Builders of small machine axes and robot joints buy their motors from dealers, who stock few types and want one that drops into a standard mounting. They need a brushless servo motor that runs fast, turns smoothly when slow, holds its load when the power is off and tells the drive where the shaft stands. Sockets must stay clean on the shelf.

The dealers' drives give a 325 V bus and 24 V for a brake. They read a resolver or a digital encoder, and a temperature sensor. Their two cables, power and signal, end in M23 x 1 plugs. The machine's plate is often closed behind, so the four M5 mounting screws go in from the motor's side.

We wind and assemble small motors, and plan 3,000 of these a year. Our one winding machine lays wire through a needle that needs a free lane 2 mm wide. Tooling may cost 200,000 euros in all.

| Need | Target or limit |
|---|---|
| Continuous torque, 40 °C air, no fan, on a 300 x 300 x 12 mm steel plate | 1.65 N m at stall; 1.44 N m at 6,300 rpm (0.95 kW) |
| Peak torque, 1 s in 10 | 4.7 N m |
| Top speed | 8,000 rpm |
| Holding torque without power | at least 1.3 N m |
| Cogging | at most 0.05 N m |
| Shaft load while a coupling is fitted | 500 N across, 150 N along |
| Bearing life at 6,300 rpm | 20,000 h with 250 N across or 75 N along |
| Mounting, DIN 42948 | 70 mm square, spigot 60 j6 x 2.5, four 5.5 holes on a 75 circle |
| Shaft end, DIN 748 | 11 k6 x 23, key 4 x 4 x 16 |
| Body behind the mounting face | at most 185 mm |
| Height from the underside, plugs included | at most 115 mm |
| Mass | at most 2.5 kg |
| Protection | IP65, except where the shaft leaves |
| Works cost | at most 380 euros, for a dealer price near 1,100 |

**Design reasoning**

## What a 70 mm square has to deliver

The rated point is 1.44 N m × 660 rad/s = 950 W. The mounting fixes the width, so torque has to come from the rotor's diameter and length. A rotor 34.8 across and 38.15 long needs a mean shear of 1.65 / (2 × 36.3 cm³) = 23 kPa at stall. That is hard work for a motor without a fan, so the winding needs a short way to the housing.

The worst side load is 500 N at the middle of the shaft end. It acts 23.5 mm in front of the front bearing's middle and bends the 12 mm seat with 11.75 N m, or 69 MPa.

## Choices that shape the motor

| Question | Taken | Loses | Why |
|---|---|---|---|
| Teeth for eight poles | 9 | 12 | 72 weak cogging steps a turn instead of 24 stronger ones |
| Bearing that fixes the shaft | rear | front | the brake's seat lies 12 mm from the rear bearing's shoulder and 96 mm from the front bearing's middle |
| Body round the stator | extruded sleeve | cast pot | 1° of draft over 85 mm takes 1.5 mm from a 4 mm wall |
| Feedback | resolver | digital encoder | an encoder puts electronics beside a warm brake, and usually costs more |
| Sockets | elbows facing rearwards | upright | a plug 50 mm long on a 70 mm body already stands above 115 mm |

Nine teeth have a price: the field pulls the rotor sideways, by an estimated 110 N at rated current. The bearings carry it, but it shortens their life.

On the second row, aluminium outgrows steel by 11 × 10⁻⁶ per kelvin. At 60 K the gap moves 0.01 mm with the rear bearing fixed and 0.06 mm with the front one. The gap is 0.2 ± 0.05, so the second case would take it out of tolerance.

## Winding and magnets

Each tooth carries one coil of 69 turns of 0.475 wire, and three neighbouring coils make a phase. The needle's 2 mm lane stays open down each slot. A T-shaped wedge goes in after winding, shuts the mouth and parts the two coils.

The torque constant is estimated at 0.51 N m/A, so stall takes 3.2 A. With 4.7 ohm between terminals, the copper makes 3 × 3.2² × 2.35 = 72 W when cold. The slot liners are polyester film between two aramid papers, good for 155 °C; the model still lists plain PET, which isn't, and must be changed. The thermistor on the end turns must therefore stop the drive before 155 °C, though the wire would stand more.

The field turns at 4 × 8,000 / 60 = 533 Hz, hence 0.35 mm sheets. The samarium-cobalt magnets lie in two rows of eight between ridges on the core. At 8,000 rpm each 5 g magnet pulls outwards with 55 N. If the glue let go, the 0.2 mm glass band would carry about 19 MPa. Eight holes in the core, under the poles' middles, save 32 g.

## One line of parts on the shaft

From the front come the bearing, rotor, brake, rear bearing and resolver. An M8 tail nut, at 6 N m over its locking torque, clamps resolver, spacers, bearing and brake hub with about 4 kN. The shoulder that takes it has 47 mm² of contact beside the hub's key slot, so 85 MPa.

The front bearing is a 6201. With 250 N on the shaft end it carries 250 × 127.5 / 104 = 307 N and lasts (7,280 / 307)³ × 10⁶ / (60 × 6,300) = 35,000 h. With the magnetic pull always in line it lasts 19,000 h. A 6001 would give 14,000 h even without the pull. The front bearing slides against a 50 N wave spring.

The rear 6000 takes 75 N along the shaft plus the spring's 50 N. Its equivalent load is about 230 N, for 22,000 h.

Peak torque puts 4.7 / 0.0055 = 855 N on the drive key, or 47 MPa on its 12 × 1.5 flank.

The brake is a bought permanent-magnet unit of 1.5 N m that 24 V releases. A picked shim behind its hub sets the gap, which lies 1 mm in front of the middle housing's pilot, where a feeler gauge reaches it.

## A square body in four lengths

Front flange, stator housing and middle housing are drawn together by four M4 x 95 screws; the rear cover has its own four M3. The cost aim settles the stator housing: cut from a solid block, 0.68 of its 1.12 kg would go to chips in the bore alone. An extrusion brings the tie screws' holes with it and needs only a cheap die.

Reliefs in the four corners give the M5 screws and their washers a way in from behind. They leave 1.3 mm of wall to the bore and 0.8 mm to the nearest tie screw's hole.

The stack is 0.09 mm over the 62 bore. The housing goes on at 180 °C, and epoxy holds the joint when the warm aluminium grows away.

## Keeping leads away from what turns

Phase and thermistor leads pass outside the brake and rise through two 14 mm ports into the elbows. A moulded guard on the brake shuts off the armature and hub, and its two eyes line the leads up with the ports. The resolver's six leads come forward through a sleeved 4.5 mm hole. The earth lead ends under a screw in the middle housing.

## Materials and processes at 3,000 a year

| Pieces | Material | Process |
|---|---|---|
| Stator housing | aluminium 6063-T6 | extruded, sawn, bored, milled |
| Front flange, middle housing | aluminium A356 | gravity die-cast, tempered to T6, turned, drilled |
| Rear cover | aluminium A380 | die-cast for its thin walls, faced |
| Stator and rotor sheets, 109 each | M270-35A | progressive dies |
| Shaft | steel C45 | turned, keyed, ground |
| Balancing plates | aluminium 6061-T6 | turned |
| Spacers | stainless steel 303 | turned |
| End insulators, lead guard | PPS-GF40 | moulded |
| Slot liners | polyester film between aramid papers (not in the model yet) | cut, folded |
| Slot wedges | PPSU | extruded, sawn |
| Cover gasket | FKM | die-cut |
| Dust caps | HDPE | moulded |

Wire, magnets, bearings, brake, resolver, elbows, seals and fasteners are bought.

## Closing it, and opening it again

1. Wind and impregnate the stator, then shrink the housing over it.
2. Build the rotor, with the brake hub, shim and spacer.
3. Press the middle housing, with rear bearing and brake body, over the rotor's tail. Fit the resolver and nut, check the gap and glue the guard on.
4. Stand this end on its shaft tail, 2.2 mm proud of the nut. With the housings 60 mm apart, thread the leads, then close.
5. Press on the flange by the front bearing's inner ring. The force runs down the shaft and misses the rear bearing and brake.
6. Tighten the tie screws, crimp the contacts, fit the elbows, phase the resolver, close the cover and cap the sockets.

A dealer can reach the resolver by taking off the cover, and can change an elbow. Brake and bearings need a press and go back to the works.

## Against the brief

| Target | Verdict |
|---|---|
| Continuous and peak torque | to be tested; winding temperature decides |
| 8,000 rpm | to be tested; back-EMF is 201 V peak a phase against the bus's 188 V, so the drive must weaken the field; dealers have yet to be asked if theirs do |
| Holding torque | open; rated 1.5 N m, but heat weakens the magnet, so the brake's maker must confirm 1.3 N m at working temperature |
| Cogging | to be tested |
| Load while fitting | met, 69 MPa in the shaft, where C45 yields above 300; the front bearing sees 613 N of its static 3,100 N, the rear 150 N plus the spring's 50 N along, of 1,960 N |
| Bearing life | open; rear 22,000 h, front 19,000 to 35,000 h, so at worst short of 20,000. Before release the pull's direction over a turn must be worked out; if the front stays short, it needs a stronger bearing than the 6201. Grease life depends on heat and is to be tested |
| Mounting and shaft end | met: spigot 60 j6 x 2.45 (the standard's 2.5 is a maximum), four 5.5 holes on 75, shaft 11 k6 x 23; screws enter from behind |
| Length | met, 166 mm |
| Height | met, 103 mm with caps; plugs lie level behind the elbows, 30 apart and 88.3 up, so they reach 103.3 at most |
| Mass | met, 2.2 kg |
| IP65 | to be tested; housing O-rings and gasket are squeezed 20 %. On the shelf, caps gripping an O-ring keep the sockets clean |
| Works cost, tooling | not costed; the extruded sleeve, nine machine-wound coils and resolver serve them, but both sums must be worked out before release |

Three trade-offs remain. The brake holds less than the motor's 1.65 N m at stall, so a hanging load must be sized to the brake, which is for holding at rest only. A heavier or moving load could fall in a power cut, so before release the data sheet must state this limit and call for a drive that stops the shaft before the brake closes, even then. The thin walls at the reliefs need a roundness check after shrinking. The shaft exit has no seal, though the flange's 24 mm recess takes one: the brief leaves this place out of IP65, and at 8,000 rpm a lip on the 12 mm seat would rub at 5 m/s without oil.

design.py (build123d, millimetres) builds the pieces and their assembly, and ends with product, the parts list, where each made piece names the folder of its shop programs. Its other words: bodies: what moves as one, the first standing still; joins: how the copies of a body hold; joints: a tree, each at 0 in the pose drawn; cables: drawn only; order: each copy with the way it comes from, and how far; show: about six seconds of the product at work; yearly: how many are made in a year; spec: the ratings, loads, sizes and flows of such a product; drives: what moves each axis; tools: tool points with their payload; tolerances: datums, sizes and fits that matter, by piece. Part 1 of 2:

FILE: design.py
"""Brushless servo motor: 70 mm flange, 0.95 kW at 6300 rpm, with holding brake and resolver.

Pieces on the shaft line are drawn about their own z axis, with y up; the shaft end points to +z.
A station is a place along the shaft, measured from the mounting face.
"""

import math

from build123d import *


# ---- Frame
FRAME = 70
CORNER = 7
FLANGE_T = 9
HOUSING_L = 85
MIDDLE_L = 32
COVER_L = 40
HOUSING_REAR = -FLANGE_T - HOUSING_L  # station
MIDDLE_REAR = HOUSING_REAR - MIDDLE_L  # station
GROOVE_PITCH = 12.7
GROOVES = 5  # on each side
GROOVE_R = 2
GROOVE_DEPTH = 0.5
DRAFT = 1
CORE_DRAFT = 2
STOCK, COVER_STOCK = 1, 0.6  # on the machined faces of the gravity castings, and of the die casting
CAST_R = 1.5
LEAD_IN = 0.5
EDGE_BREAK = 0.3
SIDES = (0, 90, 180, 270)

# ---- Housing joints: pilots with O-rings
PILOT_L = 5
PILOT_PLAY = 0.04
FRONT_BORE = 60
MAIN_BORE = 62
CORD = 1.5
SEAL_DEPTH = 1.2
SEAL_W = 2
SEAL_AT = 2.4  # from the joint face to the middle of the groove
TIE_CIRCLE, TIE_ANGLE = 70, 60  # four tie screws
TIE_L = 95
TIE_HOLE, TIE_WELL, TIE_SINK = 4.5, 7.5, 5
DOWEL_D, DOWEL_L, DOWEL_ANGLE, MIDDLE_DOWEL_ANGLE = 3, 8, -60, 30  # on the tie screws' circle
DOWEL_PRESS, DOWEL_SLIP, DOWEL_DEPTH = 2.98, 3.03, 5.5
POCKET_D, POCKET_DEPTH = 7, 20  # cored corners
POCKETS = [(28, 24.5), (-28, 24.5), (24.5, -28), (-24.5, -28)]
PITCH = {2.5: 0.45, 3: 0.5, 4: 0.7}
TAP_DRILL = {2.5: 2.05, 3: 2.5, 4: 3.3}
POINT = 118

# ---- Front flange, DIN 42948
SPIGOT_D, SPIGOT_H = 60, 2.45  # j6, and 2.4 to 2.5 high
SPIGOT_BAND, SPIGOT_PLACE = [-0.007, 0.012], 0.05
MOUNT_CIRCLE, MOUNT_HOLE = 75, 5.5
RECESS_D = 24  # takes the optional 12 x 24 shaft seal
HUB_D, HUB_END = 39, -21.5
WEB_INNER, WEB_OUTER, WEB_FLOOR, RIBS, RIB_T = 40, 54, -1.5, 6, 2.5

# ---- Stator housing
RELIEF_AT, RELIEF_D, RELIEF_L = 28.7, 16.5, 42  # room for the M5 mounting bolts and their ISO 7089 washers
RELIEF_LIP = 0.4  # rounds the edges where a relief runs out through the sides
SEAM_CHAMFER = 0.4  # on the rear edge
RIVET_HOLE, RIVET_DEPTH, RIVET_STATION = 1.6, 1.8, -45

# ---- Bearings: bore, outside, width, inner ring's outside
FRONT_BEARING = (12, 32, 10, 18.4)
REAR_BEARING = (10, 26, 8, 15.1)
FRONT_BEARING_AT, REAR_BEARING_AT = -17, -120  # stations of their rear faces
FRONT_ABUTMENT, REAR_ABUTMENT = 16, 13  # what bears on the inner rings stays inside the seals' lips
SEAT_PLAY = 0.01
CREEP_GROOVE = 34.6  # its greased O-ring, squeezed 13 %, keeps the sliding front bearing from creeping round in its seat
WAVE_OD, WAVE_ID, WAVE_T, WAVE_HIGH = 31.6, 26.4, 0.4, 1.6  # 3 high when free, 50 N
CLIP_T, CLIP_SLOT = 1.2, 1.3
# DIN 472 circlip: groove, lugs, width, plier holes, gap
FRONT_CLIP = (33.7, 5.4, 3.2, 2.5, 6.6)
SHIM_OD, SHIM_ID, SHIM_T = 25.9, 19, 2  # DIN 988, between the rear bearing's outer ring and the brake's spigot
NIP = 0.04  # the shim is picked to stand proud by this, so that the brake's screws squeeze it
FLOAT = 0.5  # the front bearing's room to slide, for the lengths' tolerances and the housing's growth

# ---- Middle housing; heights from its rear face
MIDDLE_DRAFT = 0.8
ROOM_D, ROOM_DRAFT, WALL_T = 56, 1.5, 3.5
BEARING_HUB_D, SHOULDER_D, SHOULDER_T = 33, 22.5, 7
BRAKE_SEAT, BRAKE_ROOM = 18, 54.4  # brings the brake's gap out in front of the pilot, where a feeler gauge reaches it
BRAKE_CIRCLE, BRAKE_ANGLE, BOSS_D = 47, 90, 7.5
RING_ID, RING_OD, RING_H = 34, 43, 9.5  # carries the resolver
CLEAT_CIRCLE, CLEAT_ANGLE = 44, 60
EARTH_H, EARTH_ANGLE, EARTH_TURN = 6.5, 180, 75
WAY_D, WAY_R, WAY_ANGLE = 4.5, 24.5, 40  # way for the resolver's leads
SLEEVE_OD, SLEEVE_ID, SLEEVE_L, SLEEVE_AT = 4.6, 3.5, 7, -2.5  # lines that way
PORT_D, PORT_STATION, PORT_FLOOR = 14, -111, 16  # ways into the connectors

# ---- Rear cover
DOME_R = 90
DOME_EDGE = 0.8
COVER_WALL, COVER_DRAFT = 3, 1.2
COVER_BOSS_D, DOWEL_BOSS_D, PAD_W = 9.6, 6.5, 6
LIP, REBATE = 1.3, 0.8  # the lip seats on the middle housing and sets the gasket's squeeze
GASKET_T, GASKET_W, GASKET_PLAY = 1, 2.3, 0.2
DIMPLES, DIMPLE_R, DIMPLE_DEPTH = 5, 1.8, 0.6
SHORT_GROOVE_START, SHORT_GROOVE_SLOPE = 7, 2.3
WELL_D, WELL_FLOOR, COVER_HOLE = 6.35, 11, 3.4
COVER_SCREWS = [(20.5, 29.5), (-20.5, 29.5), (29.5, -20.5), (-29.5, -20.5)]

# ---- Stator: nine teeth with one coil each, in star
SHEET, SHEETS = 0.35, 109
STACK = SHEET * SHEETS
STACK_FRONT = -31  # station
STACK_REAR = STACK_FRONT - STACK
STATOR_D, STATOR_BORE = 62.09, 35.8  # shrunk into the housing and bonded
STATOR_BAND = [-0.045, 0.045]
TEETH, TOOTH_W, TOOTH_TIP, TOOTH_ROOT = 9, 6, 19.1, 27.6
SLOT_FLOOR, SLOT_MOUTH, SLOT_R = 27.9, 4.5, 0.6  # the mouth's width sets the leakage inductance
TOOTH_ANGLE = 90
NEEDLE_LANE = 2  # stays free down the middle of each slot for the winding needle; the wedge goes in afterwards
PEGS, PEG_CIRCLE, PEG_HOLE, PEG_D, PEG_L = 3, 57, 1.7, 1.6, 2.5  # the holes clock the sheets in the stacking jig, then take the insulators' pegs
LINER_T, LAY = 0.25, 0.05  # the liner, and the play between it and the wire
WING_T, STEM_T, WEDGE_R = 0.5, 0.8, 0.2
WING_START = 3.7  # from the tooth's middle to the edge of the wedge's wing: 3 of creepage from wire to steel
INSULATOR_D, INSULATOR_T = 59, 3  # 3 of creepage from the end turns to the stack
FENCE_H, FENCE_T, RIM_H, RIM_T = 4, 1.6, 7, 1.4
NTC_D, NTC_L, NTC_R = 2.4, 6, 23

# ---- Rotor: eight poles
POLES = 8
CORE_D, CORE_BORE = 28.3, 16
PUNCHED_BORE, PUNCHED_BAND = CORE_BORE - 0.04, [0, 0.055]  # the sheets grip the shaft over the whole band
RIDGE_W, RIDGE_H, RIDGE_R = 1.6, 0.8, 0.3
LIGHTENING_D, LIGHTENING_CIRCLE = 4.2, 22.2
MAGNET_T, MAGNET_ARC, MAGNET_L, GLUE = 3, 38, 19, 0.05
ROTOR_D = CORE_D + 2 * (GLUE + MAGNET_T)
BAND_T = 0.2
PLATE_T = 2

# ---- Shaft
END_D, END_L = 11, 23  # DIN 748, k6
K6 = 0.01
END_BAND = [-0.009, 0.002]  # k6, from the size as drawn
CORE_PRESS = 0.04
COLLAR_D, ABUTMENT_L = 18, 4
HUB_SHOULDER_D = 15.6  # takes the tail nut's 4 kN on 50 mm2
UNDERCUT_W, UNDERCUT_DEPTH = 1.1, 0.2  # at that shoulder
KEY_W, KEY_DEPTH, KEY_L, HUB_KEY_L, HUB_KEY_DEPTH = 4, 2.5, 16, 10, 1.8  # DIN 6885 A
KEYWAY_W = KEY_W - 0.02  # P9
END_THREAD, END_THREAD_L = 2.5, 8
HUB_SEAT_D, HUB_SEAT_END = 12, -108
JOURNAL_END = -119.6
TAIL_D, TAIL_END = 9.5, -142.5
TAIL_KEY_W, TAIL_KEY_FLOOR, TAIL_KEY_L = 2, 4.1, 9  # open at the tail, for the key in the resolver rotor's bore
NUT_D, NUT_PITCH, NECK_D, NECK_L, SHAFT_END = 8, 1.25, 6, 2.4, -158
SLIP = 0.02
SPACER_D, SPACER_NOSE_L, SPACER_FLOOR, SPACER_PLAY = 16, 1.5, 3, 0.1
GAP_SHIM = (18, 12.06, 0.5)  # DIN 988; picked from 0.1 to 1 in steps of 0.05, it sets the brake's gap

# ---- Permanent-magnet brake
BRAKE_D, BRAKE_L, BRAKE_BORE, EAR_T, EAR_W, BRAKE_SPIGOT = 41, 20, 21, 2.5, 6.6, 2
BRAKE_COIL = (27, 35, 12)  # inside, outside, length
BRAKE_GAP, ARMATURE_D, ARMATURE_T, LEAF_T, HUB_FLANGE_D, HUB_FLANGE_T, HUB_NECK_D, HUB_L = 0.2, 40, 2, 0.3, 32, 2.5, 19, 14
BRAKE_BACK = MIDDLE_REAR + BRAKE_SEAT  # station
BRAKE_FACE = BRAKE_BACK + BRAKE_L  # station
HUB_FRONT = BRAKE_FACE + BRAKE_GAP + ARMATURE_T + LEAF_T + HUB_FLANGE_T  # station

# ---- Guard that shuts the leads' room off from all that turns, from the brake to the stator; heights from the brake's pole face
GUARD_D, GUARD_SEAT, GUARD_LAP, GUARD_DRAFT = 44.4, BRAKE_D + 0.2, 17, 0.75
GUARD_KNEE, GUARD_BORE, GUARD_WALL, GUARD_TIP = 3, 36.4, 1.3, 11
GUARD_INNER_R, GUARD_OUTER_R = 0.8, 2.1  # at both bends of the wall
GUARD_NOTCH_W, GUARD_NOTCH_L = 5.8, 2.5  # the brake's screw heads stop and clock it
GUIDE_R, GUIDE_ANGLE, GUIDE_HOLE, GUIDE_D, GUIDE_T = 24.7, 38, 4.4, 7, 1.6  # two eyes hold the stator's leads in line with the ports, inside the pilot

# ---- Resolver, size 15
RESOLVER_D, RESOLVER_L, RESOLVER_RIM, RESOLVER_STEP, RESOLVER_GAP_D, RESOLVER_ROTOR_D = 37, 16, 7, 34, 21, 20.4
CLEAT_D, CLEAT_T, HEEL_AT = 9.6, 2, 2.4  # synchro clamp: heel on its boss, toe on the rim, air under the screw
HEEL_H = 0.5  # the rim stands proud of the bosses by as much, give or take 0.15
RESOLVER_FRONT = MIDDLE_REAR - RING_H - HEEL_H + RESOLVER_RIM  # station

# ---- M23 angled connectors; x along the shaft and z up, from the middle of the base
CONNECTOR_STATION, CONNECTOR_SPACING = -109.5, 30
BASE_W, BASE_T, BASE_R, BASE_SCREWS = 25.4, 2.3, 2.8, 19.8
ELBOW_NECK_D, ELBOW_H, BARREL_D, BARREL_END = 21.4, 18.3, 25, -22.5
HOOD_R, HOOD_SWEEP, HOOD_TOP, HOOD_W, HOOD_FOOT, HOOD_EDGE = 11.7, 45, 31.6, 10.5, 8.5, 0.8
SEAM_H, SEAM_KNEE, SEAM_GAP = 17.6, -2, 0.3
BARREL_FLUTES = (33, 13, -14, -26)
SCOOP_D, SCOOP_RIM, SCOOP_PROUD = 6, 1.3, 0.35
ARROW_AT, ARROW_R = -14, 2.5
NOSE_D, NOSE_THREAD, NOSE_THREAD_L, NOSE_END, NOSE_BORE = 22.4, 23, 10, -42, 20  # M23 x 1
NOSE_SEAL_AT, NOSE_SEAL_D, NOSE_CORD = -27, 20, 2
BASE_SEAL_D = 18
RISER_D, CHANNEL_W = 15, 12
INSERT_D, INSERT_BACK, INSERT_FACE, NOSE_FLOOR = 17, -19, -33, -32
PIN_BACK, PIN_SHOULDER, PIN_TIP = -23, -31.5, -40  # the crimp barrels end 4 deep in the insert
POWER_PINS, POWER_PIN_D, POWER_CIRCLE = 6, 2, 9.6
SIGNAL_PINS, SIGNAL_PIN_D, SIGNAL_CIRCLE = 8, 1, 10

# ---- Dust cap
CAP_D, CAP_RIM_T, CAP_L, CAP_SLEEVE_D, CAP_FLOOR = 26.6, 4.4, 20.8, 25.7, 1.8
CAP_DRAFT, CAP_BORE = 0.75, 23.2  # clears the M23 thread and squeezes the nose's O-ring by 0.2
CAP_FLUTES, CAP_FLUTE_R, CAP_FLUTE_DEPTH = 30, 0.8, 0.55
CAP_RING_D, CAP_CENTRE_D, CAP_DISC_D, CAP_STEP = 19.4, 11.4, 9.4, 0.3
CAP_ARC_D, CAP_ARC, CAP_ARC_ANGLE = 16, 85, 165
TAB_ANGLE, TAB_REACH, TAB_W, TAB_ROOT, EYE_AT, EYE_D = 69, 15, 8, 32, 13.4, 1.5

LOW = (Align.CENTER, Align.CENTER, Align.MIN)
HIGH = (Align.CENTER, Align.CENTER, Align.MAX)


def tan(angle):
    return math.tan(math.radians(angle))


def polar(radius, angle):
    return radius * math.cos(math.radians(angle)), radius * math.sin(math.radians(angle))


def circle_of(diameter, count, first=0):
    return [polar(diameter / 2, first + 360 * k / count) for k in range(count)]


TIES = circle_of(TIE_CIRCLE, 4, TIE_ANGLE)
MOUNTS = circle_of(MOUNT_CIRCLE, 4, 45)
DOWEL = polar(TIE_CIRCLE / 2, DOWEL_ANGLE)  # at the flange and at the cover
MIDDLE_DOWEL = polar(TIE_CIRCLE / 2, MIDDLE_DOWEL_ANGLE)  # between the two housings
COVER_STOP = polar(TIE_CIRCLE / 2, DOWEL_ANGLE + 90)  # this boss lands on the dowel if the cover is a quarter turn out
RELIEFS = [(i * RELIEF_AT, j * RELIEF_AT) for i, j in ((1, 1), (-1, 1), (-1, -1), (1, -1))]
BRAKE_SCREWS = circle_of(BRAKE_CIRCLE, 3, BRAKE_ANGLE)
CLEATS = circle_of(CLEAT_CIRCLE, 3, CLEAT_ANGLE)
EARTH = polar(CLEAT_CIRCLE / 2, EARTH_ANGLE)
WAY = polar(WAY_R, WAY_ANGLE)
POWER_Y, SIGNAL_Y = -CONNECTOR_SPACING / 2, CONNECTOR_SPACING / 2
BASE_HOLES = [(i * BASE_SCREWS / 2, j * BASE_SCREWS / 2) for i in (-1, 1) for j in (-1, 1)]
ROOF_SCREWS = [(y + b, CONNECTOR_STATION + a) for y in (POWER_Y, SIGNAL_Y) for a, b in BASE_HOLES]  # across, station
GROOVE_ROW = [GROOVE_PITCH * (k - GROOVES // 2) for k in range(GROOVES)]
OUTER_GROOVE = GROOVE_ROW[-1]  # the corners' edge breaks run out in these grooves
TIE_TAP, COVER_TAP, ROOF_TAP, INNER_TAP, EARTH_TAP = 7.2, 6, 4.6, 6.5, 5  # thread depths


def section(*corners):
    """Half a section to revolve about z: corners (diameter, z), or (diameter, z, fillet)."""
    with BuildSketch(Plane.XZ) as half:
        Polygon(*[(c[0] / 2, c[1]) for c in corners], align=None)
        for d, z, radius in (c for c in corners if len(c) == 3):
            fillet(half.vertices().sort_by_distance((d / 2, z, 0))[0], radius)
    return half.sketch


def drill_depth(thread, depth):
    return depth + 1.5 * PITCH[thread] + 0.2


def blind_hole(d, depth):
    """A drilled hole that goes down from z = 0 and ends in the drill's point."""
    with BuildPart() as hole:
        revolve(section((0, 0), (d, 0), (d, -depth), (0, -depth - d / 2 / tan(POINT / 2))), Axis.Z)
    return hole.part


def tapped_hole(thread, depth):
    with BuildPart() as hole:
        add(blind_hole(TAP_DRILL[thread], drill_depth(thread, depth)))
        Cylinder(thread / 2, depth, align=HIGH)
    return hole.part


def dowel_hole(d):
    with BuildPart() as hole:
        add(blind_hole(d, DOWEL_DEPTH))
        Cone(d / 2, d / 2 + 0.3, 0.3, align=HIGH)
    return hole.part


def on_front(z, points):
    return [Location((x, y, z)) for x, y in points]


def on_rear(z, points):
    return [Location((x, y, z), (180, 0, 0)) for x, y in points]


def grooves(sides, across, length, slope=0, depth=GROOVE_DEPTH, start=0):
    """Cutters for the lengthwise grooves: depth deep at z = start, sinking by slope as they run on for length."""
    way = math.copysign(1, length)
    with BuildPart() as cutters:
        with Locations(*[Rot(0, 0, side) * Pos(FRAME / 2 + GROOVE_R - depth, y, start) * Rot(0, -way * slope, 0) * Pos(0, 0, length / 2) for side in sides for y in across]):
            Cylinder(GROOVE_R, abs(length) + 2)
    return cutters.part


def pilot(bore, face, way):
    """Corners of a pilot with its O-ring groove, from the joint face to the tip."""
    d, root = bore - PILOT_PLAY, bore - 2 * SEAL_DEPTH
    near, far = SEAL_AT - SEAL_W / 2, SEAL_AT + SEAL_W / 2
    steps = [(d, 0), (d, near), (root, near), (root, far), (d, far), (d, PILOT_L - LEAD_IN), (d - 2 * LEAD_IN, PILOT_L)]
    return [(across, face + way * along) for across, along in steps]


def mouth(bore, face, way):
    """Corners of the 30 degree lead-in that takes an O-ring into a bore."""
    return [(bore + 2 * tan(30), face), (bore, face + way)]


def corner_pocket():
    """A cored pocket below z = 0, with its mouth in the stock."""
    spread = 2 * tan(CORE_DRAFT)
    with BuildPart() as pocket:
        revolve(section((0, STOCK), (POCKET_D + STOCK * spread, STOCK), (POCKET_D - POCKET_DEPTH * spread, -POCKET_DEPTH, CAST_R), (0, -POCKET_DEPTH)), Axis.Z)
    return pocket.part


def core_pin(d, depth):
    """A cored hole below z = 0, d across at its mouth."""
    with BuildPart() as pin:
        Cone(d / 2 - depth * tan(CORE_DRAFT), d / 2, depth, align=HIGH)
    return pin.part


def cored(d, start, end):
    """Corners of a drafted bore that leaves stock on d; its core enters at start."""
    return [(d - 2 * STOCK, start), (d - 2 * STOCK - 2 * abs(end - start) * tan(CORE_DRAFT), end)]


def cast_round(d, face, tip):
    """Corners of a drafted round that leaves stock on d: from a joint face, over a fillet on its stock, to the tip."""
    cast_face = face + math.copysign(STOCK, tip - face)
    root = d + 2 * STOCK + 2 * abs(tip - cast_face) * tan(CORE_DRAFT)
    return [(root + 2 * CAST_R, face), (root + 2 * CAST_R, cast_face), (root, cast_face, CAST_R), (d + 2 * STOCK, tip)]


def faced(corners, beyond):
    """What the lathe takes off outside these corners, which run from a joint face to the tip of its pilot."""
    return section((2 * FRAME, corners[0][1]), *corners, (corners[-1][0], beyond), (2 * FRAME, beyond))


# ======== Housings

FRONT_SEAT = FRONT_BEARING[1] + SEAT_PLAY
REAR_SEAT = REAR_BEARING[1] + SEAT_PLAY
WAVE_SEAT = FRONT_BEARING_AT + FRONT_BEARING[2] + WAVE_HIGH  # station
FRONT_CLIP_AT = FRONT_BEARING_AT - FLOAT - CLIP_SLOT  # station of the groove's rear flank
CREEP_AT = FRONT_BEARING_AT + FRONT_BEARING[2] / 2  # station
FLANGE_BORE = [(FRONT_SEAT + 2 * LEAD_IN, HUB_END), (FRONT_SEAT, HUB_END + LEAD_IN), (FRONT_SEAT, WAVE_SEAT), (RECESS_D, WAVE_SEAT)]
FLANGE_RECESS = [(RECESS_D + 2 * LEAD_IN, SPIGOT_H), (RECESS_D, SPIGOT_H - LEAD_IN)]
SPIGOT = [(SPIGOT_D, 0), (SPIGOT_D, SPIGOT_H - LEAD_IN), (SPIGOT_D - 2 * LEAD_IN, SPIGOT_H)]


def flange_casting():
    tip, front, grown = -FLANGE_T - PILOT_L, SPIGOT_H + STOCK, STOCK * tan(DRAFT)
    with BuildPart() as casting:
        with BuildSketch(Plane.XY.offset(-FLANGE_T - STOCK)):
            RectangleRounded(FRAME + 2 * grown, FRAME + 2 * grown, CORNER + grown)
        extrude(amount=FLANGE_T + 2 * STOCK, taper=DRAFT)
        revolve(section((0, 0), *cast_round(SPIGOT_D, 0, front), (0, front)), Axis.Z)
        revolve(section((0, -FLANGE_T), *cast_round(FRONT_BORE, -FLANGE_T, tip), (HUB_D, tip), (HUB_D - 2 * (tip - HUB_END + STOCK) * tan(CORE_DRAFT), HUB_END - STOCK), (0, HUB_END - STOCK)), Axis.Z)
        # Ribbed web between the bearing hub and the pilot
        with BuildSketch(Plane.XY.offset(tip)) as bays:
            Circle(WEB_OUTER / 2)
            Circle(WEB_INNER / 2, mode=Mode.SUBTRACT)
            with PolarLocations(WEB_OUTER / 2, RIBS):
                Rectangle(WEB_OUTER / 2, RIB_T, mode=Mode.SUBTRACT)
            fillet(bays.vertices(), 2.5)
        extrude(amount=WEB_FLOOR - tip, taper=CORE_DRAFT, mode=Mode.SUBTRACT)
        fillet([e for f in casting.faces().filter_by(Plane.XY) if abs(f.center().Z - WEB_FLOOR) < 0.01 for e in f.edges()], CAST_R)
        revolve(section((0, HUB_END - STOCK), *cored(FRONT_SEAT, HUB_END - STOCK, WAVE_SEAT - STOCK), *cored(RECESS_D, front, WAVE_SEAT - STOCK)[::-1], (0, front)), Axis.Z, mode=Mode.SUBTRACT)
    return casting.part


def make_front_flange():
    with BuildPart() as flange:
        add(flange_casting())
        split(bisect_by=Plane.XY.offset(HUB_END), keep=Keep.TOP)
        split(bisect_by=Plane.XY.offset(SPIGOT_H), keep=Keep.BOTTOM)
        revolve(faced(SPIGOT, SPIGOT_H + 1), Axis.Z, mode=Mode.SUBTRACT)
        revolve(faced(pilot(FRONT_BORE, -FLANGE_T, -1), HUB_END), Axis.Z, mode=Mode.SUBTRACT)
        revolve(section((0, HUB_END), *FLANGE_BORE, *FLANGE_RECESS[::-1], (0, SPIGOT_H)), Axis.Z, mode=Mode.SUBTRACT)
        with Locations((0, 0, FRONT_CLIP_AT)):
            Cylinder(FRONT_CLIP[0] / 2, CLIP_SLOT, align=LOW, mode=Mode.SUBTRACT)
        with Locations((0, 0, CREEP_AT)):
            Cylinder(CREEP_GROOVE / 2, SEAL_W, mode=Mode.SUBTRACT)
        with Locations(*MOUNTS):
            Hole(MOUNT_HOLE / 2)
        with Locations(*TIES):
            CounterBoreHole(TIE_HOLE / 2, TIE_WELL / 2, TIE_SINK)
        with Locations(*on_rear(-FLANGE_T, [DOWEL])):
            add(dowel_hole(DOWEL_SLIP), mode=Mode.SUBTRACT)
    return flange.part


def housing_outline():
    """The extruded section of the stator housing."""
    with BuildSketch() as outline:
        RectangleRounded(FRAME, FRAME, CORNER)
        with Locations(*[Rot(0, 0, side) * Pos(FRAME / 2 + GROOVE_R - GROOVE_DEPTH, y) for side in SIDES for y in GROOVE_ROW]):
            Circle(GROOVE_R, mode=Mode.SUBTRACT)
        with Locations(*TIES):
            Circle(TIE_HOLE / 2, mode=Mode.SUBTRACT)
    return outline.sketch


STATOR_SHOULDER = STACK_FRONT - HOUSING_REAR
RELIEF_FLOOR = HOUSING_L - RELIEF_L
HOUSING_BORE = [*mouth(MAIN_BORE, 0, 1), (MAIN_BORE, STATOR_SHOULDER), (FRONT_BORE, STATOR_SHOULDER), *mouth(FRONT_BORE, HOUSING_L, -1)[::-1]]
RIVET_HOLES = [(-FRAME / 2, y, RIVET_STATION - HOUSING_REAR) for y in (-GROOVE_PITCH, GROOVE_PITCH)]


def make_stator_housing():
    with BuildPart() as seam:
        Box(2 * FRAME, 2 * FRAME, 2 * SEAM_CHAMFER, align=LOW)
        with BuildSketch(Plane.XY.offset(2 * SEAM_CHAMFER)):
            add(inset(-SEAM_CHAMFER))
        extrude(amount=-2 * SEAM_CHAMFER, taper=45, mode=Mode.SUBTRACT)
    with BuildPart() as housing:
        extrude(housing_outline(), amount=HOUSING_L)
        add(seam.part, mode=Mode.SUBTRACT)
        revolve(section((0, 0), *HOUSING_BORE, (0, HOUSING_L)), Axis.Z, mode=Mode.SUBTRACT)
        with Locations(*on_front(HOUSING_L, RELIEFS)):
            Cylinder(RELIEF_D / 2, RELIEF_L, align=HIGH, mode=Mode.SUBTRACT)
        lips = housing.edges().filter_by(Axis.Z).filter_by(lambda e: math.isclose(e.length, RELIEF_L) and math.isclose(max(abs(e.center().X), abs(e.center().Y)), FRAME / 2))
        fillet(lips, RELIEF_LIP)
        floors = housing.edges().filter_by_position(Axis.Z, RELIEF_FLOOR - 0.01, RELIEF_FLOOR + 0.01)
        chamfer(floors.filter_by(lambda e: min(abs(e.center().X), abs(e.center().Y)) > OUTER_GROOVE + GROOVE_R / 2), EDGE_BREAK)
        with Locations(*on_front(HOUSING_L, [DOWEL])):
            add(dowel_hole(DOWEL_PRESS), mode=Mode.SUBTRACT)
        with Locations(*on_rear(0, [MIDDLE_DOWEL])):
            add(dowel_hole(DOWEL_SLIP), mode=Mode.SUBTRACT)
        with Locations(*[Location(at, (0, -90, 0)) for at in RIVET_HOLES]):
            add(blind_hole(RIVET_HOLE, RIVET_DEPTH), mode=Mode.SUBTRACT)
    return housing.part


BEARING_FLOOR = REAR_BEARING_AT - MIDDLE_REAR
RESOLVER_SEAT = RESOLVER_D + SEAT_PLAY
RESOLVER_FLOOR = RESOLVER_FRONT - MIDDLE_REAR
MIDDLE_BORE = [(REAR_SEAT + 2 * LEAD_IN, BRAKE_SEAT), (REAR_SEAT, BRAKE_SEAT - LEAD_IN), (REAR_SEAT, BEARING_FLOOR), (SHOULDER_D, BEARING_FLOOR)]
COVER_PILOT = [(MAIN_BORE - PILOT_PLAY, 0), *pilot(MAIN_BORE, 0, -1)[-2:]]
RESOLVER_BORE = [(RESOLVER_SEAT + 2 * LEAD_IN, -RING_H), (RESOLVER_SEAT, LEAD_IN - RING_H), (RESOLVER_SEAT, RESOLVER_FLOOR), (RING_ID, RESOLVER_FLOOR), (RING_ID, BEARING_FLOOR - SHOULDER_T), (SHOULDER_D, BEARING_FLOOR - SHOULDER_T)]


def boss(height, d=BOSS_D):
    """A drafted boss that stands on z = 0 and is d across at its top."""
    with BuildPart() as post:
        Cone(d / 2 + height * tan(CORE_DRAFT), d / 2, height, align=LOW)
    return post.part


def middle_casting():
    tip, hub_top, ring_top, spread = MIDDLE_L + PILOT_L, BRAKE_SEAT + STOCK, RING_H + STOCK, 2 * tan(CORE_DRAFT)
    grown, roof = STOCK * tan(MIDDLE_DRAFT), STOCK + (MIDDLE_L + STOCK) * tan(MIDDLE_DRAFT)
    with BuildPart() as casting:
        with BuildSketch(Plane.XY.offset(-STOCK)) as outline:
            with Locations((0, roof / 2)):
                Rectangle(FRAME + 2 * grown, FRAME + 2 * grown + roof)
            fillet(outline.vertices().group_by(Axis.Y)[0], CORNER + grown)
        extrude(amount=MIDDLE_L + 2 * STOCK, taper=MIDDLE_DRAFT)
        add(grooves((0, 180, 270), GROOVE_ROW, MIDDLE_L, MIDDLE_DRAFT), mode=Mode.SUBTRACT)
        revolve(section((0, MIDDLE_L), *cast_round(MAIN_BORE, MIDDLE_L, tip), (0, tip)), Axis.Z)
        revolve(section((ROOM_D, 0), *cast_round(MAIN_BORE, 0, -PILOT_L), (ROOM_D + PILOT_L * spread, -PILOT_L)), Axis.Z)
        # Room for the brake, round the bearing hub
        revolve(section((0, tip), (ROOM_D, tip), (ROOM_D - 2 * (tip - WALL_T) * tan(ROOM_DRAFT), WALL_T, CAST_R),
                        (BEARING_HUB_D + (hub_top - WALL_T) * spread, WALL_T, CAST_R), (BEARING_HUB_D, hub_top), (0, hub_top)), Axis.Z, mode=Mode.SUBTRACT)
        with BuildSketch():
            with PolarLocations(BRAKE_CIRCLE / 2 + 2, 3, BRAKE_ANGLE):
                SlotCenterToCenter(4, BOSS_D + hub_top * spread)
        extrude(amount=hub_top, taper=CORE_DRAFT)
        with Locations(EARTH):
            add(boss(EARTH_H))
        # Ring for the resolver, with the cleats' bosses
        revolve(section((0, 0), *cast_round(RING_OD - 2 * STOCK, 0, -ring_top), (0, -ring_top)), Axis.Z)
        with Locations(*on_rear(0, CLEATS)):
            add(boss(ring_top))
        with Locations(*on_rear(0, POCKETS)):
            add(corner_pocket(), mode=Mode.SUBTRACT)
        front_floor, rear_floor = BEARING_FLOOR + STOCK, BEARING_FLOOR - SHOULDER_T - STOCK
        revolve(section((0, hub_top), *cored(REAR_SEAT, hub_top, front_floor), *cored(SHOULDER_D, front_floor, rear_floor), *cored(RING_ID, RESOLVER_FLOOR - STOCK, rear_floor)[::-1],
                        *cored(RESOLVER_SEAT, -ring_top, RESOLVER_FLOOR - STOCK)[::-1], (0, -ring_top)), Axis.Z, mode=Mode.SUBTRACT)
    return casting.part


def make_middle_housing():
    roof = lambda x, station: Location((x, FRAME / 2, station - MIDDLE_REAR), (-90, 0, 0))
    with BuildPart() as middle:
        add(middle_casting())
        split(bisect_by=Plane.XZ.offset(-FRAME / 2), keep=Keep.TOP)  # the flat roof for the connectors
        split(bisect_by=Plane.XY.offset(-RING_H), keep=Keep.TOP)
        revolve(faced(pilot(MAIN_BORE, MIDDLE_L, 1), 2 * MIDDLE_L), Axis.Z, mode=Mode.SUBTRACT)
        revolve(faced(COVER_PILOT, -RING_H), Axis.Z, mode=Mode.SUBTRACT)
        corners = middle.edges().filter_by(GeomType.LINE).filter_by(lambda e: e.center().Y > OUTER_GROOVE + GROOVE_R and abs(e.center().X) > MAIN_BORE / 2)
        chamfer(corners + middle.faces().sort_by(Axis.Y)[-1].edges(), EDGE_BREAK)  # the roof and its square corners
        with Locations((0, 0, BRAKE_SEAT)):
            Cylinder(BRAKE_ROOM / 2, MIDDLE_L, align=LOW, mode=Mode.SUBTRACT)
        revolve(section((0, BRAKE_SEAT), *MIDDLE_BORE, *RESOLVER_BORE[::-1], (0, -RING_H)), Axis.Z, mode=Mode.SUBTRACT)
        with Locations(*on_front(MIDDLE_L, TIES)):
            add(tapped_hole(4, TIE_TAP), mode=Mode.SUBTRACT)
        with Locations(*on_rear(0, COVER_SCREWS)):
            add(tapped_hole(3, COVER_TAP), mode=Mode.SUBTRACT)
        with Locations(*on_front(MIDDLE_L, [MIDDLE_DOWEL]), *on_rear(0, [DOWEL])):
            add(dowel_hole(DOWEL_PRESS), mode=Mode.SUBTRACT)
        with Locations(*on_front(BRAKE_SEAT, BRAKE_SCREWS), *on_rear(-RING_H, CLEATS)):
            add(tapped_hole(3, INNER_TAP), mode=Mode.SUBTRACT)
        with Locations(*on_front(EARTH_H, [EARTH])):
            add(tapped_hole(3, EARTH_TAP), mode=Mode.SUBTRACT)
        with Locations(WAY):
            Cylinder(WAY_D / 2, 2 * (WALL_T + 2), mode=Mode.SUBTRACT)
        with Locations(*[roof(y, PORT_STATION) for y in (POWER_Y, SIGNAL_Y)]):
            Cylinder(PORT_D / 2, FRAME / 2 - PORT_FLOOR, align=HIGH, mode=Mode.SUBTRACT)
        with Locations(*[roof(*at) for at in ROOF_SCREWS]):
            add(tapped_hole(2.5, ROOF_TAP), mode=Mode.SUBTRACT)
    return middle.part


DOME_CENTRE = DOME_R - COVER_L
COVER_SEAT_L = PILOT_L + 1
COVER_BORE = [(MAIN_BORE + 2 * (REBATE + LEAD_IN), 0), (MAIN_BORE, -REBATE - LEAD_IN), (MAIN_BORE, -COVER_SEAT_L)]
GASKET_EDGE = LIP + GASKET_PLAY


def dome_z(x, y, radius=DOME_R):
    return DOME_CENTRE - math.sqrt(radius**2 - x * x - y * y)


def inset(by):
    """The frame's outline, drawn in all round."""
    with BuildSketch() as outline:
        RectangleRounded(FRAME - 2 * by, FRAME - 2 * by, CORNER - by)
    return outline.sketch


def cover_opening(wall):
    """What the cover's walls and bosses leave free."""
    with BuildSketch() as opening:
        add(inset(wall))
        for (x, y), d in (*[(at, COVER_BOSS_D) for at in COVER_SCREWS], (DOWEL, DOWEL_BOSS_D), (COVER_STOP, DOWEL_BOSS_D)):
            upright = abs(y) > abs(x)
            with Locations((x, y + math.copysign(d / 2, y)) if upright else (x + math.copysign(d / 2, x), y)):
                SlotCenterToCenter(d, d, rotation=90 * upright, mode=Mode.SUBTRACT)
    return opening.sketch


def cover_casting():
    grown = COVER_STOCK * tan(DRAFT)
    between = [y + GROOVE_PITCH / 2 for y in GROOVE_ROW[:-1]]
    grid = [GROOVE_PITCH * (k - DIMPLES // 2) for k in range(DIMPLES)]
    with BuildPart() as room:
        with BuildSketch(Plane.XY.offset(COVER_STOCK)) as opening:
            add(cover_opening(COVER_WALL))
            with PolarLocations(MAIN_BORE / 2 - COVER_STOCK + PAD_W / 2, 4):
                Circle(PAD_W / 2, mode=Mode.SUBTRACT)  # pads that the pilot centres on
            on_wall = lambda v: math.isclose(max(abs(v.X), abs(v.Y)), FRAME / 2 - COVER_WALL) and min(abs(v.X), abs(v.Y)) < FRAME / 2 - CORNER - 1
            fillet(opening.vertices().filter_by(on_wall), CAST_R)
        extrude(amount=-COVER_L - 2, taper=COVER_DRAFT)
        with Locations((0, 0, DOME_CENTRE)):
            Sphere(DOME_R - COVER_WALL, rotation=(0, -90, 0), mode=Mode.INTERSECT)
        fillet(room.faces().filter_by(GeomType.SPHERE).edges(), 0.55)
    with BuildPart() as casting:
        with BuildSketch(Plane.XY.offset(COVER_STOCK)):
            RectangleRounded(FRAME + 2 * grown, FRAME + 2 * grown, CORNER + grown)
        extrude(amount=-COVER_L - 2, taper=DRAFT)
        with Locations((0, 0, DOME_CENTRE)):
            Sphere(DOME_R, rotation=(0, -90, 0), mode=Mode.INTERSECT)
        fillet(casting.faces().filter_by(GeomType.SPHERE).edges(), DOME_EDGE)
        add(grooves(SIDES, GROOVE_ROW, -COVER_L, DRAFT), mode=Mode.SUBTRACT)
        add(grooves(SIDES, between, -COVER_L, SHORT_GROOVE_SLOPE, SHORT_GROOVE_START * tan(DRAFT), -SHORT_GROOVE_START), mode=Mode.SUBTRACT)
        out = (DOME_R + DIMPLE_R - DIMPLE_DEPTH) / DOME_R
        with Locations(*[(x * out, y * out, DOME_CENTRE + (dome_z(x, y) - DOME_CENTRE) * out) for x in grid for y in grid]):
            Sphere(DIMPLE_R, rotation=(0, 90, 0), mode=Mode.SUBTRACT)
        add(room.part, mode=Mode.SUBTRACT)
        with Locations(*on_rear(-COVER_L, COVER_SCREWS)):
            add(core_pin(WELL_D, COVER_L - WELL_FLOOR - COVER_STOCK), mode=Mode.SUBTRACT)
        with Locations(*on_front(COVER_STOCK, COVER_SCREWS)):
            add(core_pin(COVER_HOLE - 0.3, WELL_FLOOR - 2), mode=Mode.SUBTRACT)
    return casting.part


def make_rear_cover():
    with BuildPart() as cover:
        add(cover_casting())
        split(bisect_by=Plane.XY, keep=Keep.BOTTOM)
        revolve(section((0, 0), *COVER_BORE, (0, -COVER_SEAT_L)), Axis.Z, mode=Mode.SUBTRACT)
        with Locations(*on_rear(-COVER_L, COVER_SCREWS)):
            CounterBoreHole(COVER_HOLE / 2, WELL_D / 2, COVER_L - WELL_FLOOR, COVER_L)
        extrude(inset(LIP), amount=-REBATE, mode=Mode.SUBTRACT)
        with Locations(*on_front(-REBATE, [DOWEL])):
            add(dowel_hole(DOWEL_SLIP), mode=Mode.SUBTRACT)
    return cover.part


def make_cover_gasket():
    with BuildPart() as gasket:
        with BuildSketch():
            add(inset(GASKET_EDGE))
            add(cover_opening(GASKET_EDGE + GASKET_W), mode=Mode.SUBTRACT)
            with Locations(*COVER_SCREWS):
                Circle(COVER_HOLE / 2, mode=Mode.SUBTRACT)
            with Locations(DOWEL):
                Circle(DOWEL_SLIP / 2, mode=Mode.SUBTRACT)
        extrude(amount=GASKET_T)
    return gasket.part


# ======== Stator

HALF_SLOT = 180 / TEETH


def slot_corners():
    """One slot about the x axis, from the tip of one tooth round to the tip of the next."""
    c, s = polar(1, HALF_SLOT)
    flank = [(u * c + TOOTH_W / 2 * s, u * s - TOOTH_W / 2 * c) for u in (TOOTH_TIP, TOOTH_ROOT)]
    upper = [((TOOTH_TIP - SLOT_MOUTH / 2 * s) / c, SLOT_MOUTH / 2), *flank]
    return [*upper, (SLOT_FLOOR, 0), *[(x, -y) for x, y in upper[::-1]]]


def toothed_ring(outside, bore):
    """The stator's section, with a tooth on the x axis."""
    corners = slot_corners()
    with BuildSketch() as slot:
        Polygon(*[(STATOR_BORE / 2 - 1, SLOT_MOUTH / 2), *corners, (STATOR_BORE / 2 - 1, -SLOT_MOUTH / 2)][::-1], align=None)
        fillet([slot.vertices().sort_by_distance(at)[0] for at in corners[1:-1]], SLOT_R)
    with BuildSketch() as ring:
        Circle(outside / 2)
        Circle(bore / 2, mode=Mode.SUBTRACT)
        with PolarLocations(0, TEETH, HALF_SLOT):
            add(slot.sketch, mode=Mode.SUBTRACT)
    return ring.sketch


def make_stator_lamination():
    with BuildPart() as lamination:
        with BuildSketch():
            add(toothed_ring(STATOR_D, STATOR_BORE))
            with PolarLocations(PEG_CIRCLE / 2, PEGS):
                Circle(PEG_HOLE / 2, mode=Mode.SUBTRACT)
        extrude(amount=SHEET)
    return lamination.part


def off_tooth(radius, off):
    """How far from a tooth's middle a place lies that is at radius along the tooth and off from the slot's middle."""
    return radius * tan(HALF_SLOT) - off / math.cos(math.radians(HALF_SLOT))


def in_slot(radius, across, side=1):
    """A place on the tooth at that side of the slot about the x axis."""
    return Vector(radius, -side * across).rotate(Axis.Z, side * HALF_SLOT)


def liner_corners():
    """The slot's wall; the liner's lips run on past the teeth's tips, up to the needle's lane."""
    ends = [in_slot(TOOTH_TIP, off_tooth(TOOTH_TIP, NEEDLE_LANE / 2), side) for side in (1, -1)]
    return [ends[0], *map(Vector, slot_corners()[1:-1]), ends[1]]


LINER_L = STACK + 2 * INSULATOR_T
LINER_LIP = TOOTH_TIP + LINER_T  # the lips' upper face, along the tooth
WING = LINER_LIP + WING_T  # the upper face of the wedge's wings


def make_slot_liner():
    with BuildPart() as liner:
        with BuildSketch():
            with BuildLine():
                FilletPolyline(*liner_corners(), radius=SLOT_R)
                offset(amount=LINER_T, side=Side.RIGHT)
            make_face()
        extrude(amount=LINER_L, dir=(0, 0, 1))
    return liner.part


def make_slot_wedge():
    """Its wings lap the liner's lips and shut the slot's mouth; its stem stands between the two coils."""
    tip = SLOT_FLOOR - LINER_T - 2 * LAY
    half = [in_slot(LINER_LIP, WING_START), in_slot(WING, WING_START), in_slot(WING, off_tooth(WING, STEM_T / 2)), Vector(tip, STEM_T / 2)]
    with BuildPart() as wedge:
        with BuildSketch() as profile:
            Polygon(*[(p.X, -p.Y) for p in half], *half[::-1], in_slot(LINER_LIP, off_tooth(LINER_LIP, 0)), align=None)
            fillet(profile.vertices(), WEDGE_R)
        extrude(amount=LINER_L, dir=(0, 0, 1))
    return wedge.part


def make_end_insulator():
    with BuildPart() as insulator:
        extrude(toothed_ring(INSULATOR_D, STATOR_BORE + 0.4), amount=INSULATOR_T)
        # Fences keep the turns clear of the rotor and of the wedges' way in, and a rim screens them from the housing
        with BuildSketch(Plane.XY.offset(INSULATOR_T)):
            with PolarLocations(WING - FENCE_T / 2, TEETH):
                Rectangle(FENCE_T, TOOTH_W - 2 * SLOT_R)
        extrude(amount=FENCE_H, taper=DRAFT)
        lean, top = 2 * RIM_H * tan(DRAFT), INSULATOR_T + RIM_H
        revolve(section((INSULATOR_D - 2 * RIM_T, INSULATOR_T), (INSULATOR_D, INSULATOR_T), (INSULATOR_D - lean, top), (INSULATOR_D - 2 * RIM_T + lean, top)), Axis.Z)
        with PolarLocations(PEG_CIRCLE / 2, PEGS):
            Cone(PEG_D / 2 - 0.2, PEG_D / 2, PEG_L, align=HIGH)
    return insulator.part


def coil_build(radius):
    """How far the wire stands off the lined tooth at this radius."""
    return off_tooth(radius, NEEDLE_LANE / 2) - TOOTH_W / 2 - LINER_T


COIL_INNER, COIL_OUTER = WING + LAY, TOOTH_ROOT - LINER_T - LAY


def make_coil():
    """69 turns of 0.475 wire round the tooth on the x axis; over the enamel they fill 53 % of its room. 4.7 ohm and 9 mH between two terminals.

    A phase is three neighbouring coils in series, and its middle coil is wound the other way round.
    """
    width, floor = TOOTH_W + 2 * LINER_T, polar(SLOT_FLOOR - LINER_T - LAY, HALF_SLOT)
    with BuildPart() as coil:
        for radius in (COIL_INNER, COIL_OUTER):
            with BuildSketch(Plane.YZ.offset(radius)):
                RectangleRounded(width + 2 * coil_build(radius), LINER_L + 2 * coil_build(radius), coil_build(radius))
        loft(ruled=True)
        with BuildSketch():
            Polygon((0, 0), (floor[0], -floor[1]), (COIL_OUTER - LAY, -width / 2), (COIL_OUTER - LAY, width / 2), floor, align=None)
        extrude(amount=LINER_L, both=True, mode=Mode.INTERSECT)
        Box(2 * STATOR_D, width, LINER_L, mode=Mode.SUBTRACT)
        with Locations((COIL_OUTER, 0)):
            Box(SLOT_R, width + SLOT_R, LINER_L, mode=Mode.SUBTRACT)  # the wire follows the liner's corners
    return coil.part


def make_thermistor():
    with BuildPart() as bead:
        Box(NTC_D, NTC_L, NTC_D * 0.6, align=LOW)
        fillet(bead.edges().filter_by(Axis.Y).group_by(Axis.Z)[-1], 0.6)
    return bead.part


# ======== Rotor

COLLAR_END = STACK_FRONT + PLATE_T  # station
CORE_SEAT_END = STACK_REAR - PLATE_T - 1  # station
HUB_KEY_AT = HUB_FRONT - HUB_L / 2  # station
# Diameter and rear station of each step, from the tip back
SHAFT_STEPS = [(END_D + K6, 0), (FRONT_BEARING[0] + K6, FRONT_BEARING_AT), (FRONT_ABUTMENT, FRONT_BEARING_AT - ABUTMENT_L), (COLLAR_D, COLLAR_END), (CORE_BORE + CORE_PRESS, CORE_SEAT_END),
               (HUB_SHOULDER_D, HUB_FRONT), (HUB_SEAT_D - SLIP, HUB_SEAT_END), (REAR_BEARING[0] + K6, JOURNAL_END), (TAIL_D, TAIL_END),
               (NECK_D, TAIL_END - NECK_L), (NUT_D, SHAFT_END)]
UNDERCUT_D = HUB_SEAT_D - 2 * UNDERCUT_DEPTH
CENTRE_D = 3  # centre hole in the tail


def shaft_corners(steps):
    """The shaft's outline from tip to tail; each edge that leads a part on is chamfered."""
    corners = [(steps[0][0] - 2 * LEAD_IN, END_L), (steps[0][0], END_L - LEAD_IN)]
    for (d, z), (after, _) in zip(steps, steps[1:]):
        rise = abs(after - d) / 2
        c = rise if rise < 1.5 * EDGE_BREAK else min(EDGE_BREAK, rise / 2)
        step = [(d, z), (after - 2 * c, z), (after, z - c)] if after > d else [(d, z + c), (d - 2 * c, z), (after, z)]
        corners += [at for k, at in enumerate(step) if not k or math.dist(at, step[k - 1]) > 0.01]
    return [*corners, (NUT_D, SHAFT_END + LEAD_IN), (NUT_D - 2 * LEAD_IN, SHAFT_END)]


# Station, distance between the ends' centres, width, floor
KEYWAYS = [(END_L / 2, KEY_L - KEY_W, KEYWAY_W, END_D / 2 - KEY_DEPTH), (HUB_KEY_AT, HUB_KEY_L - KEY_W, KEYWAY_W, HUB_SEAT_D / 2 - KEY_DEPTH),
           (TAIL_END + TAIL_KEY_L / 2, TAIL_KEY_L, TAIL_KEY_W, TAIL_KEY_FLOOR)]

def make_shaft():
    with BuildPart() as shaft:
        revolve(section((0, END_L), *shaft_corners(SHAFT_STEPS), (CENTRE_D, SHAFT_END), (0, SHAFT_END + CENTRE_D / 2 / tan(30))), Axis.Z)
        with Locations((0, 0, END_L)):
            add(tapped_hole(END_THREAD, END_THREAD_L), mode=Mode.SUBTRACT)
        with Locations((0, 0, HUB_FRONT - UNDERCUT_W)):
            add(ring(HUB_SHOULDER_D, UNDERCUT_D, UNDERCUT_W), mode=Mode.SUBTRACT)
        for station, length, width, floor in KEYWAYS:
            with BuildSketch(Plane((0, floor, station), x_dir=(0, 0, 1), z_dir=(0, 1, 0))):
                SlotCenterToCenter(length, width)
            extrude(amount=KEY_W, mode=Mode.SUBTRACT)
    return shaft.part


def make_rotor_lamination():
    with BuildPart() as lamination:
        with BuildSketch():
            Circle(CORE_D / 2)
            with PolarLocations(CORE_D / 2, POLES, 180 / POLES):
                RectangleRounded(2 * RIDGE_H, RIDGE_W, RIDGE_R)  # the magnets lie between these ridges
            Circle(PUNCHED_BORE / 2, mode=Mode.SUBTRACT)
            with PolarLocations(LIGHTENING_CIRCLE / 2, POLES):
                Circle(LIGHTENING_D / 2, mode=Mode.SUBTRACT)  # under the poles' middles, where the flux is least
        extrude(amount=SHEET)
    return lamination.part


def make_magnet():
    inner = CORE_D + 2 * GLUE
    with BuildPart() as magnet:
        revolve(section((inner, 0), (ROTOR_D, 0), (ROTOR_D, MAGNET_L), (inner, MAGNET_L)), Axis.Z, MAGNET_ARC)
    return magnet.part


def ring(outside, bore, length, edge=0):
    """A plain ring on z = 0, with all four edges chamfered by edge."""
    with BuildPart() as part:
        with BuildSketch():
            Circle(outside / 2)
            Circle(bore / 2, mode=Mode.SUBTRACT)
        extrude(amount=length)
        if edge:
            chamfer(part.edges().filter_by(GeomType.CIRCLE), edge)
    return part.part


SPACER_AT = REAR_BEARING_AT + REAR_BEARING[2]  # station
SPACER_L = HUB_FRONT - HUB_L - GAP_SHIM[2] - SPACER_AT
SPACER_BORES = HUB_SEAT_D + SPACER_PLAY, REAR_BEARING[0] + SPACER_PLAY
# The brake spacer's corners: outside from the nose that bears on the bearing, bore from the end that takes the shim
SPACER_OUTSIDE = [(REAR_ABUTMENT - 2 * EDGE_BREAK, 0), (REAR_ABUTMENT, EDGE_BREAK), (REAR_ABUTMENT, SPACER_NOSE_L), (SPACER_D, SPACER_FLOOR), (SPACER_D, SPACER_L - EDGE_BREAK), (SPACER_D - 2 * EDGE_BREAK, SPACER_L)]
SPACER_BORE = [(SPACER_BORES[0] + 2 * EDGE_BREAK, SPACER_L), (SPACER_BORES[0], SPACER_L - EDGE_BREAK), (SPACER_BORES[0], SPACER_FLOOR + LEAD_IN), (SPACER_BORES[1], SPACER_FLOOR - LEAD_IN),
               (SPACER_BORES[1], EDGE_BREAK), (SPACER_BORES[1] + 2 * EDGE_BREAK, 0)]
TAIL_SPACER = (REAR_ABUTMENT, TAIL_D + SPACER_PLAY, REAR_BEARING_AT - RESOLVER_FRONT)
BALANCE_PLATE = (ROTOR_D, CORE_BORE, PLATE_T)


def make_balancing_plate():
    return ring(*BALANCE_PLATE, EDGE_BREAK)


def make_brake_spacer():
    with BuildPart() as spacer:
        revolve(section(*SPACER_OUTSIDE, *SPACER_BORE), Axis.Z)
    return spacer.part


def make_resolver_spacer():
    return ring(*TAIL_SPACER, EDGE_BREAK)


def make_magnet_band():
    return ring(ROTOR_D + 2 * BAND_T, ROTOR_D, STACK + PLATE_T)


# ======== Mouldings


GUIDES = [polar(GUIDE_R, 90 + side * GUIDE_ANGLE) for side in (1, -1)]  # power, signal
GUARD_SPREAD = 2 * tan(GUARD_DRAFT)
GUARD_MOUTH, GUARD_NECK = GUARD_SEAT + GUARD_LAP * GUARD_SPREAD, GUARD_KNEE + (GUARD_SEAT - GUARD_BORE) / 2
GUARD_ROOM = [(GUARD_MOUTH + 2 * EDGE_BREAK, -GUARD_LAP), (GUARD_MOUTH, EDGE_BREAK - GUARD_LAP), (GUARD_SEAT - GUARD_KNEE * GUARD_SPREAD, GUARD_KNEE, GUARD_INNER_R),
              (GUARD_BORE, GUARD_NECK, GUARD_OUTER_R), (GUARD_BORE - (GUARD_TIP - GUARD_NECK) * GUARD_SPREAD, GUARD_TIP)]


def make_lead_guard():
    nose_d = GUARD_BORE + 2 * GUARD_WALL
    with BuildPart() as guard:
        with BuildSketch():
            with Locations(*GUIDES):
                Circle(GUIDE_D / 2)
        extrude(amount=GUIDE_T, taper=DRAFT)
        revolve(section((0, -GUARD_LAP), (GUARD_D - GUARD_LAP * GUARD_SPREAD, -GUARD_LAP), (GUARD_D, 0), (GUARD_D - GUARD_KNEE * GUARD_SPREAD, GUARD_KNEE, GUARD_OUTER_R),
                        (nose_d, GUARD_NECK + LEAD_IN, GUARD_INNER_R), (nose_d - (GUARD_TIP - GUARD_NECK) * GUARD_SPREAD, GUARD_TIP), (0, GUARD_TIP)), Axis.Z)
        revolve(section((0, -GUARD_LAP), *GUARD_ROOM, (0, GUARD_TIP)), Axis.Z, mode=Mode.SUBTRACT)
        with Locations(*GUIDES):
            Cone(GUIDE_HOLE / 2, GUIDE_HOLE / 2 + GUIDE_T * tan(DRAFT), GUIDE_T, align=LOW, mode=Mode.SUBTRACT)
        with BuildSketch(Plane.XY.offset(-GUARD_LAP)):
            with PolarLocations(GUARD_D / 2, 3, BRAKE_ANGLE):
                Rectangle(GUARD_NOTCH_W, GUARD_NOTCH_W)
        extrude(amount=GUARD_NOTCH_L, taper=DRAFT, mode=Mode.SUBTRACT)
    return guard.part


def make_dust_cap():
    lean = CAP_RIM_T * tan(DRAFT)
    root = polar(CAP_D / 2 - 0.3, TAB_ROOT)
    with BuildPart() as cap:
        Cone(CAP_D / 2 - lean, CAP_D / 2, CAP_RIM_T, align=LOW)
        flutes = [a for k in range(CAP_FLUTES) if TAB_ROOT - 3 < (a := 360 * (k + 0.5) / CAP_FLUTES) < 363 - TAB_ROOT]
        with Locations(*[polar(CAP_D / 2 + CAP_FLUTE_R - CAP_FLUTE_DEPTH, TAB_ANGLE + a) for a in flutes]):
            Cone(CAP_FLUTE_R + lean, CAP_FLUTE_R, CAP_RIM_T, align=LOW, mode=Mode.SUBTRACT)
        # Tab with an eye for a tether
        with BuildSketch(Plane.XY.offset(CAP_RIM_T).rotated((0, 0, TAB_ANGLE))) as tab:
            Polygon((root[0], -root[1]), (TAB_REACH, -TAB_W / 2), (TAB_REACH, TAB_W / 2), root, align=None)
            fillet(tab.vertices().group_by(Axis.X)[-1], 2)
        extrude(amount=-CAP_RIM_T, taper=DRAFT)
        with Locations(polar(EYE_AT, TAB_ANGLE)):
            Cone(EYE_D / 2 + lean, EYE_D / 2, CAP_RIM_T, align=LOW, mode=Mode.SUBTRACT)
        with Locations((0, 0, CAP_RIM_T)):
            Cone(CAP_SLEEVE_D / 2, CAP_SLEEVE_D / 2 - (CAP_L - CAP_RIM_T) * tan(CAP_DRAFT), CAP_L - CAP_RIM_T, align=LOW)
        wide = CAP_BORE + 2 * (CAP_L - CAP_FLOOR) * tan(CAP_DRAFT)
        revolve(section((0, CAP_FLOOR), (CAP_BORE, CAP_FLOOR, 0.4), (wide, CAP_L - 0.3), (wide + 0.4, CAP_L), (0, CAP_L)), Axis.Z, mode=Mode.SUBTRACT)
        # A sunken field on the face, with a raised arc and a groove round its middle
        with BuildSketch() as sunk:
            Circle(CAP_RING_D / 2)
            with BuildSketch(mode=Mode.SUBTRACT):
                Polygon((0, 0), polar(CAP_D, CAP_ARC_ANGLE - CAP_ARC / 2), polar(CAP_D, CAP_ARC_ANGLE + CAP_ARC / 2), align=None)
                Circle(CAP_ARC_D / 2, mode=Mode.INTERSECT)
            Circle(CAP_DISC_D / 2)
        extrude(sunk.sketch, amount=CAP_STEP, dir=(0, 0, 1), mode=Mode.SUBTRACT)
        add(ring(CAP_CENTRE_D, CAP_DISC_D, 2 * CAP_STEP), mode=Mode.SUBTRACT)
    return cap.part


# ======== Bought units

ALONG_X = Plane.YZ.location  # turns a piece's z axis onto x


def barrel(d, plan_r):
    """The elbow's barrel, rounded about the neck at its closed end."""
    with BuildPart() as part:
        with BuildSketch(Plane.YZ.offset(BARREL_END)):
            with Locations((0, ELBOW_H)):
                Circle(d / 2)
                if d == BARREL_D:
                    Polygon((-6.9, 10), (6.9, 10), (HOOD_W / 2, HOOD_TOP - ELBOW_H), (-HOOD_W / 2, HOOD_TOP - ELBOW_H), align=None)
                    with Locations(*[polar(d / 2 + 0.5, a) for f in BARREL_FLUTES for a in (f, 180 - f)]):
                        Circle(0.8, mode=Mode.SUBTRACT)
        extrude(amount=plan_r - BARREL_END + 1)
        knee = polar(plan_r, HOOD_SWEEP)
        with BuildSketch():
            with BuildLine():
                Polyline(knee, (knee[0] - d * tan(HOOD_SWEEP), knee[1] + d), (BARREL_END, knee[1] + d), (BARREL_END, -knee[1] - d), (knee[0] - d * tan(HOOD_SWEEP), -knee[1] - d), (knee[0], -knee[1]))
                ThreePointArc((knee[0], -knee[1]), (plan_r, 0), knee)
            make_face()
        extrude(amount=2 * HOOD_TOP, dir=(0, 0, 1), mode=Mode.INTERSECT)
    return part.part


def above_seam(gap=0):
    """The room that the elbow's hood takes."""
    foot = SEAM_KNEE + SEAM_H - HOOD_FOOT
    with BuildPart() as part:
        with BuildSketch(Plane.XZ):
            Polygon((BARREL_END - 1, SEAM_H - gap), (SEAM_KNEE - gap / 2, SEAM_H - gap), (foot - gap / 2, HOOD_FOOT - gap), (BASE_W, HOOD_FOOT - gap),
                    (BASE_W, 2 * HOOD_TOP), (BARREL_END - 1, 2 * HOOD_TOP), align=None)
        extrude(amount=BASE_W, both=True)
    return part.part


def elbow_liner():
    """The part of the elbow's body that the hood fits over."""
    with BuildPart() as part:
        Cylinder(ELBOW_NECK_D / 2 - 1.2, ELBOW_H + 3, align=LOW)
        with Locations((BARREL_END, 0, ELBOW_H)):
            Cylinder(NOSE_D / 2 - 0.8, -BARREL_END - 6, rotation=(0, 90, 0), align=LOW)
    return part.part


def scoops(width):
    """Two slots over the rear screws, open to the sides."""
    with BuildSketch(Plane.XY.offset(BASE_T)) as slots:
        with Locations(*[(x, 1.5 * y) for x, y in BASE_HOLES if x < 0]):
            SlotCenterToCenter(BASE_SCREWS / 2, width, rotation=90)
    return slots.sketch


def elbow_hollows():
    """The wire room, the insert's seat and the two scoops for the driver."""
    with BuildPart() as part:
        Cylinder(RISER_D / 2, ELBOW_H + 7.5, align=LOW)
        with Locations((INSERT_BACK / 2, 0, ELBOW_H)):
            Box(-INSERT_BACK, CHANNEL_W, 15)
        with Locations(Pos(0, 0, ELBOW_H) * ALONG_X):
            add(Solid.revolve(section((0, NOSE_END), (NOSE_BORE, NOSE_END), (NOSE_BORE, NOSE_FLOOR), (INSERT_D, NOSE_FLOOR), (INSERT_D, INSERT_BACK), (0, INSERT_BACK)).face(), 360, Axis.Z))
        extrude(scoops(SCOOP_D), amount=HOOD_TOP)
    return part.part
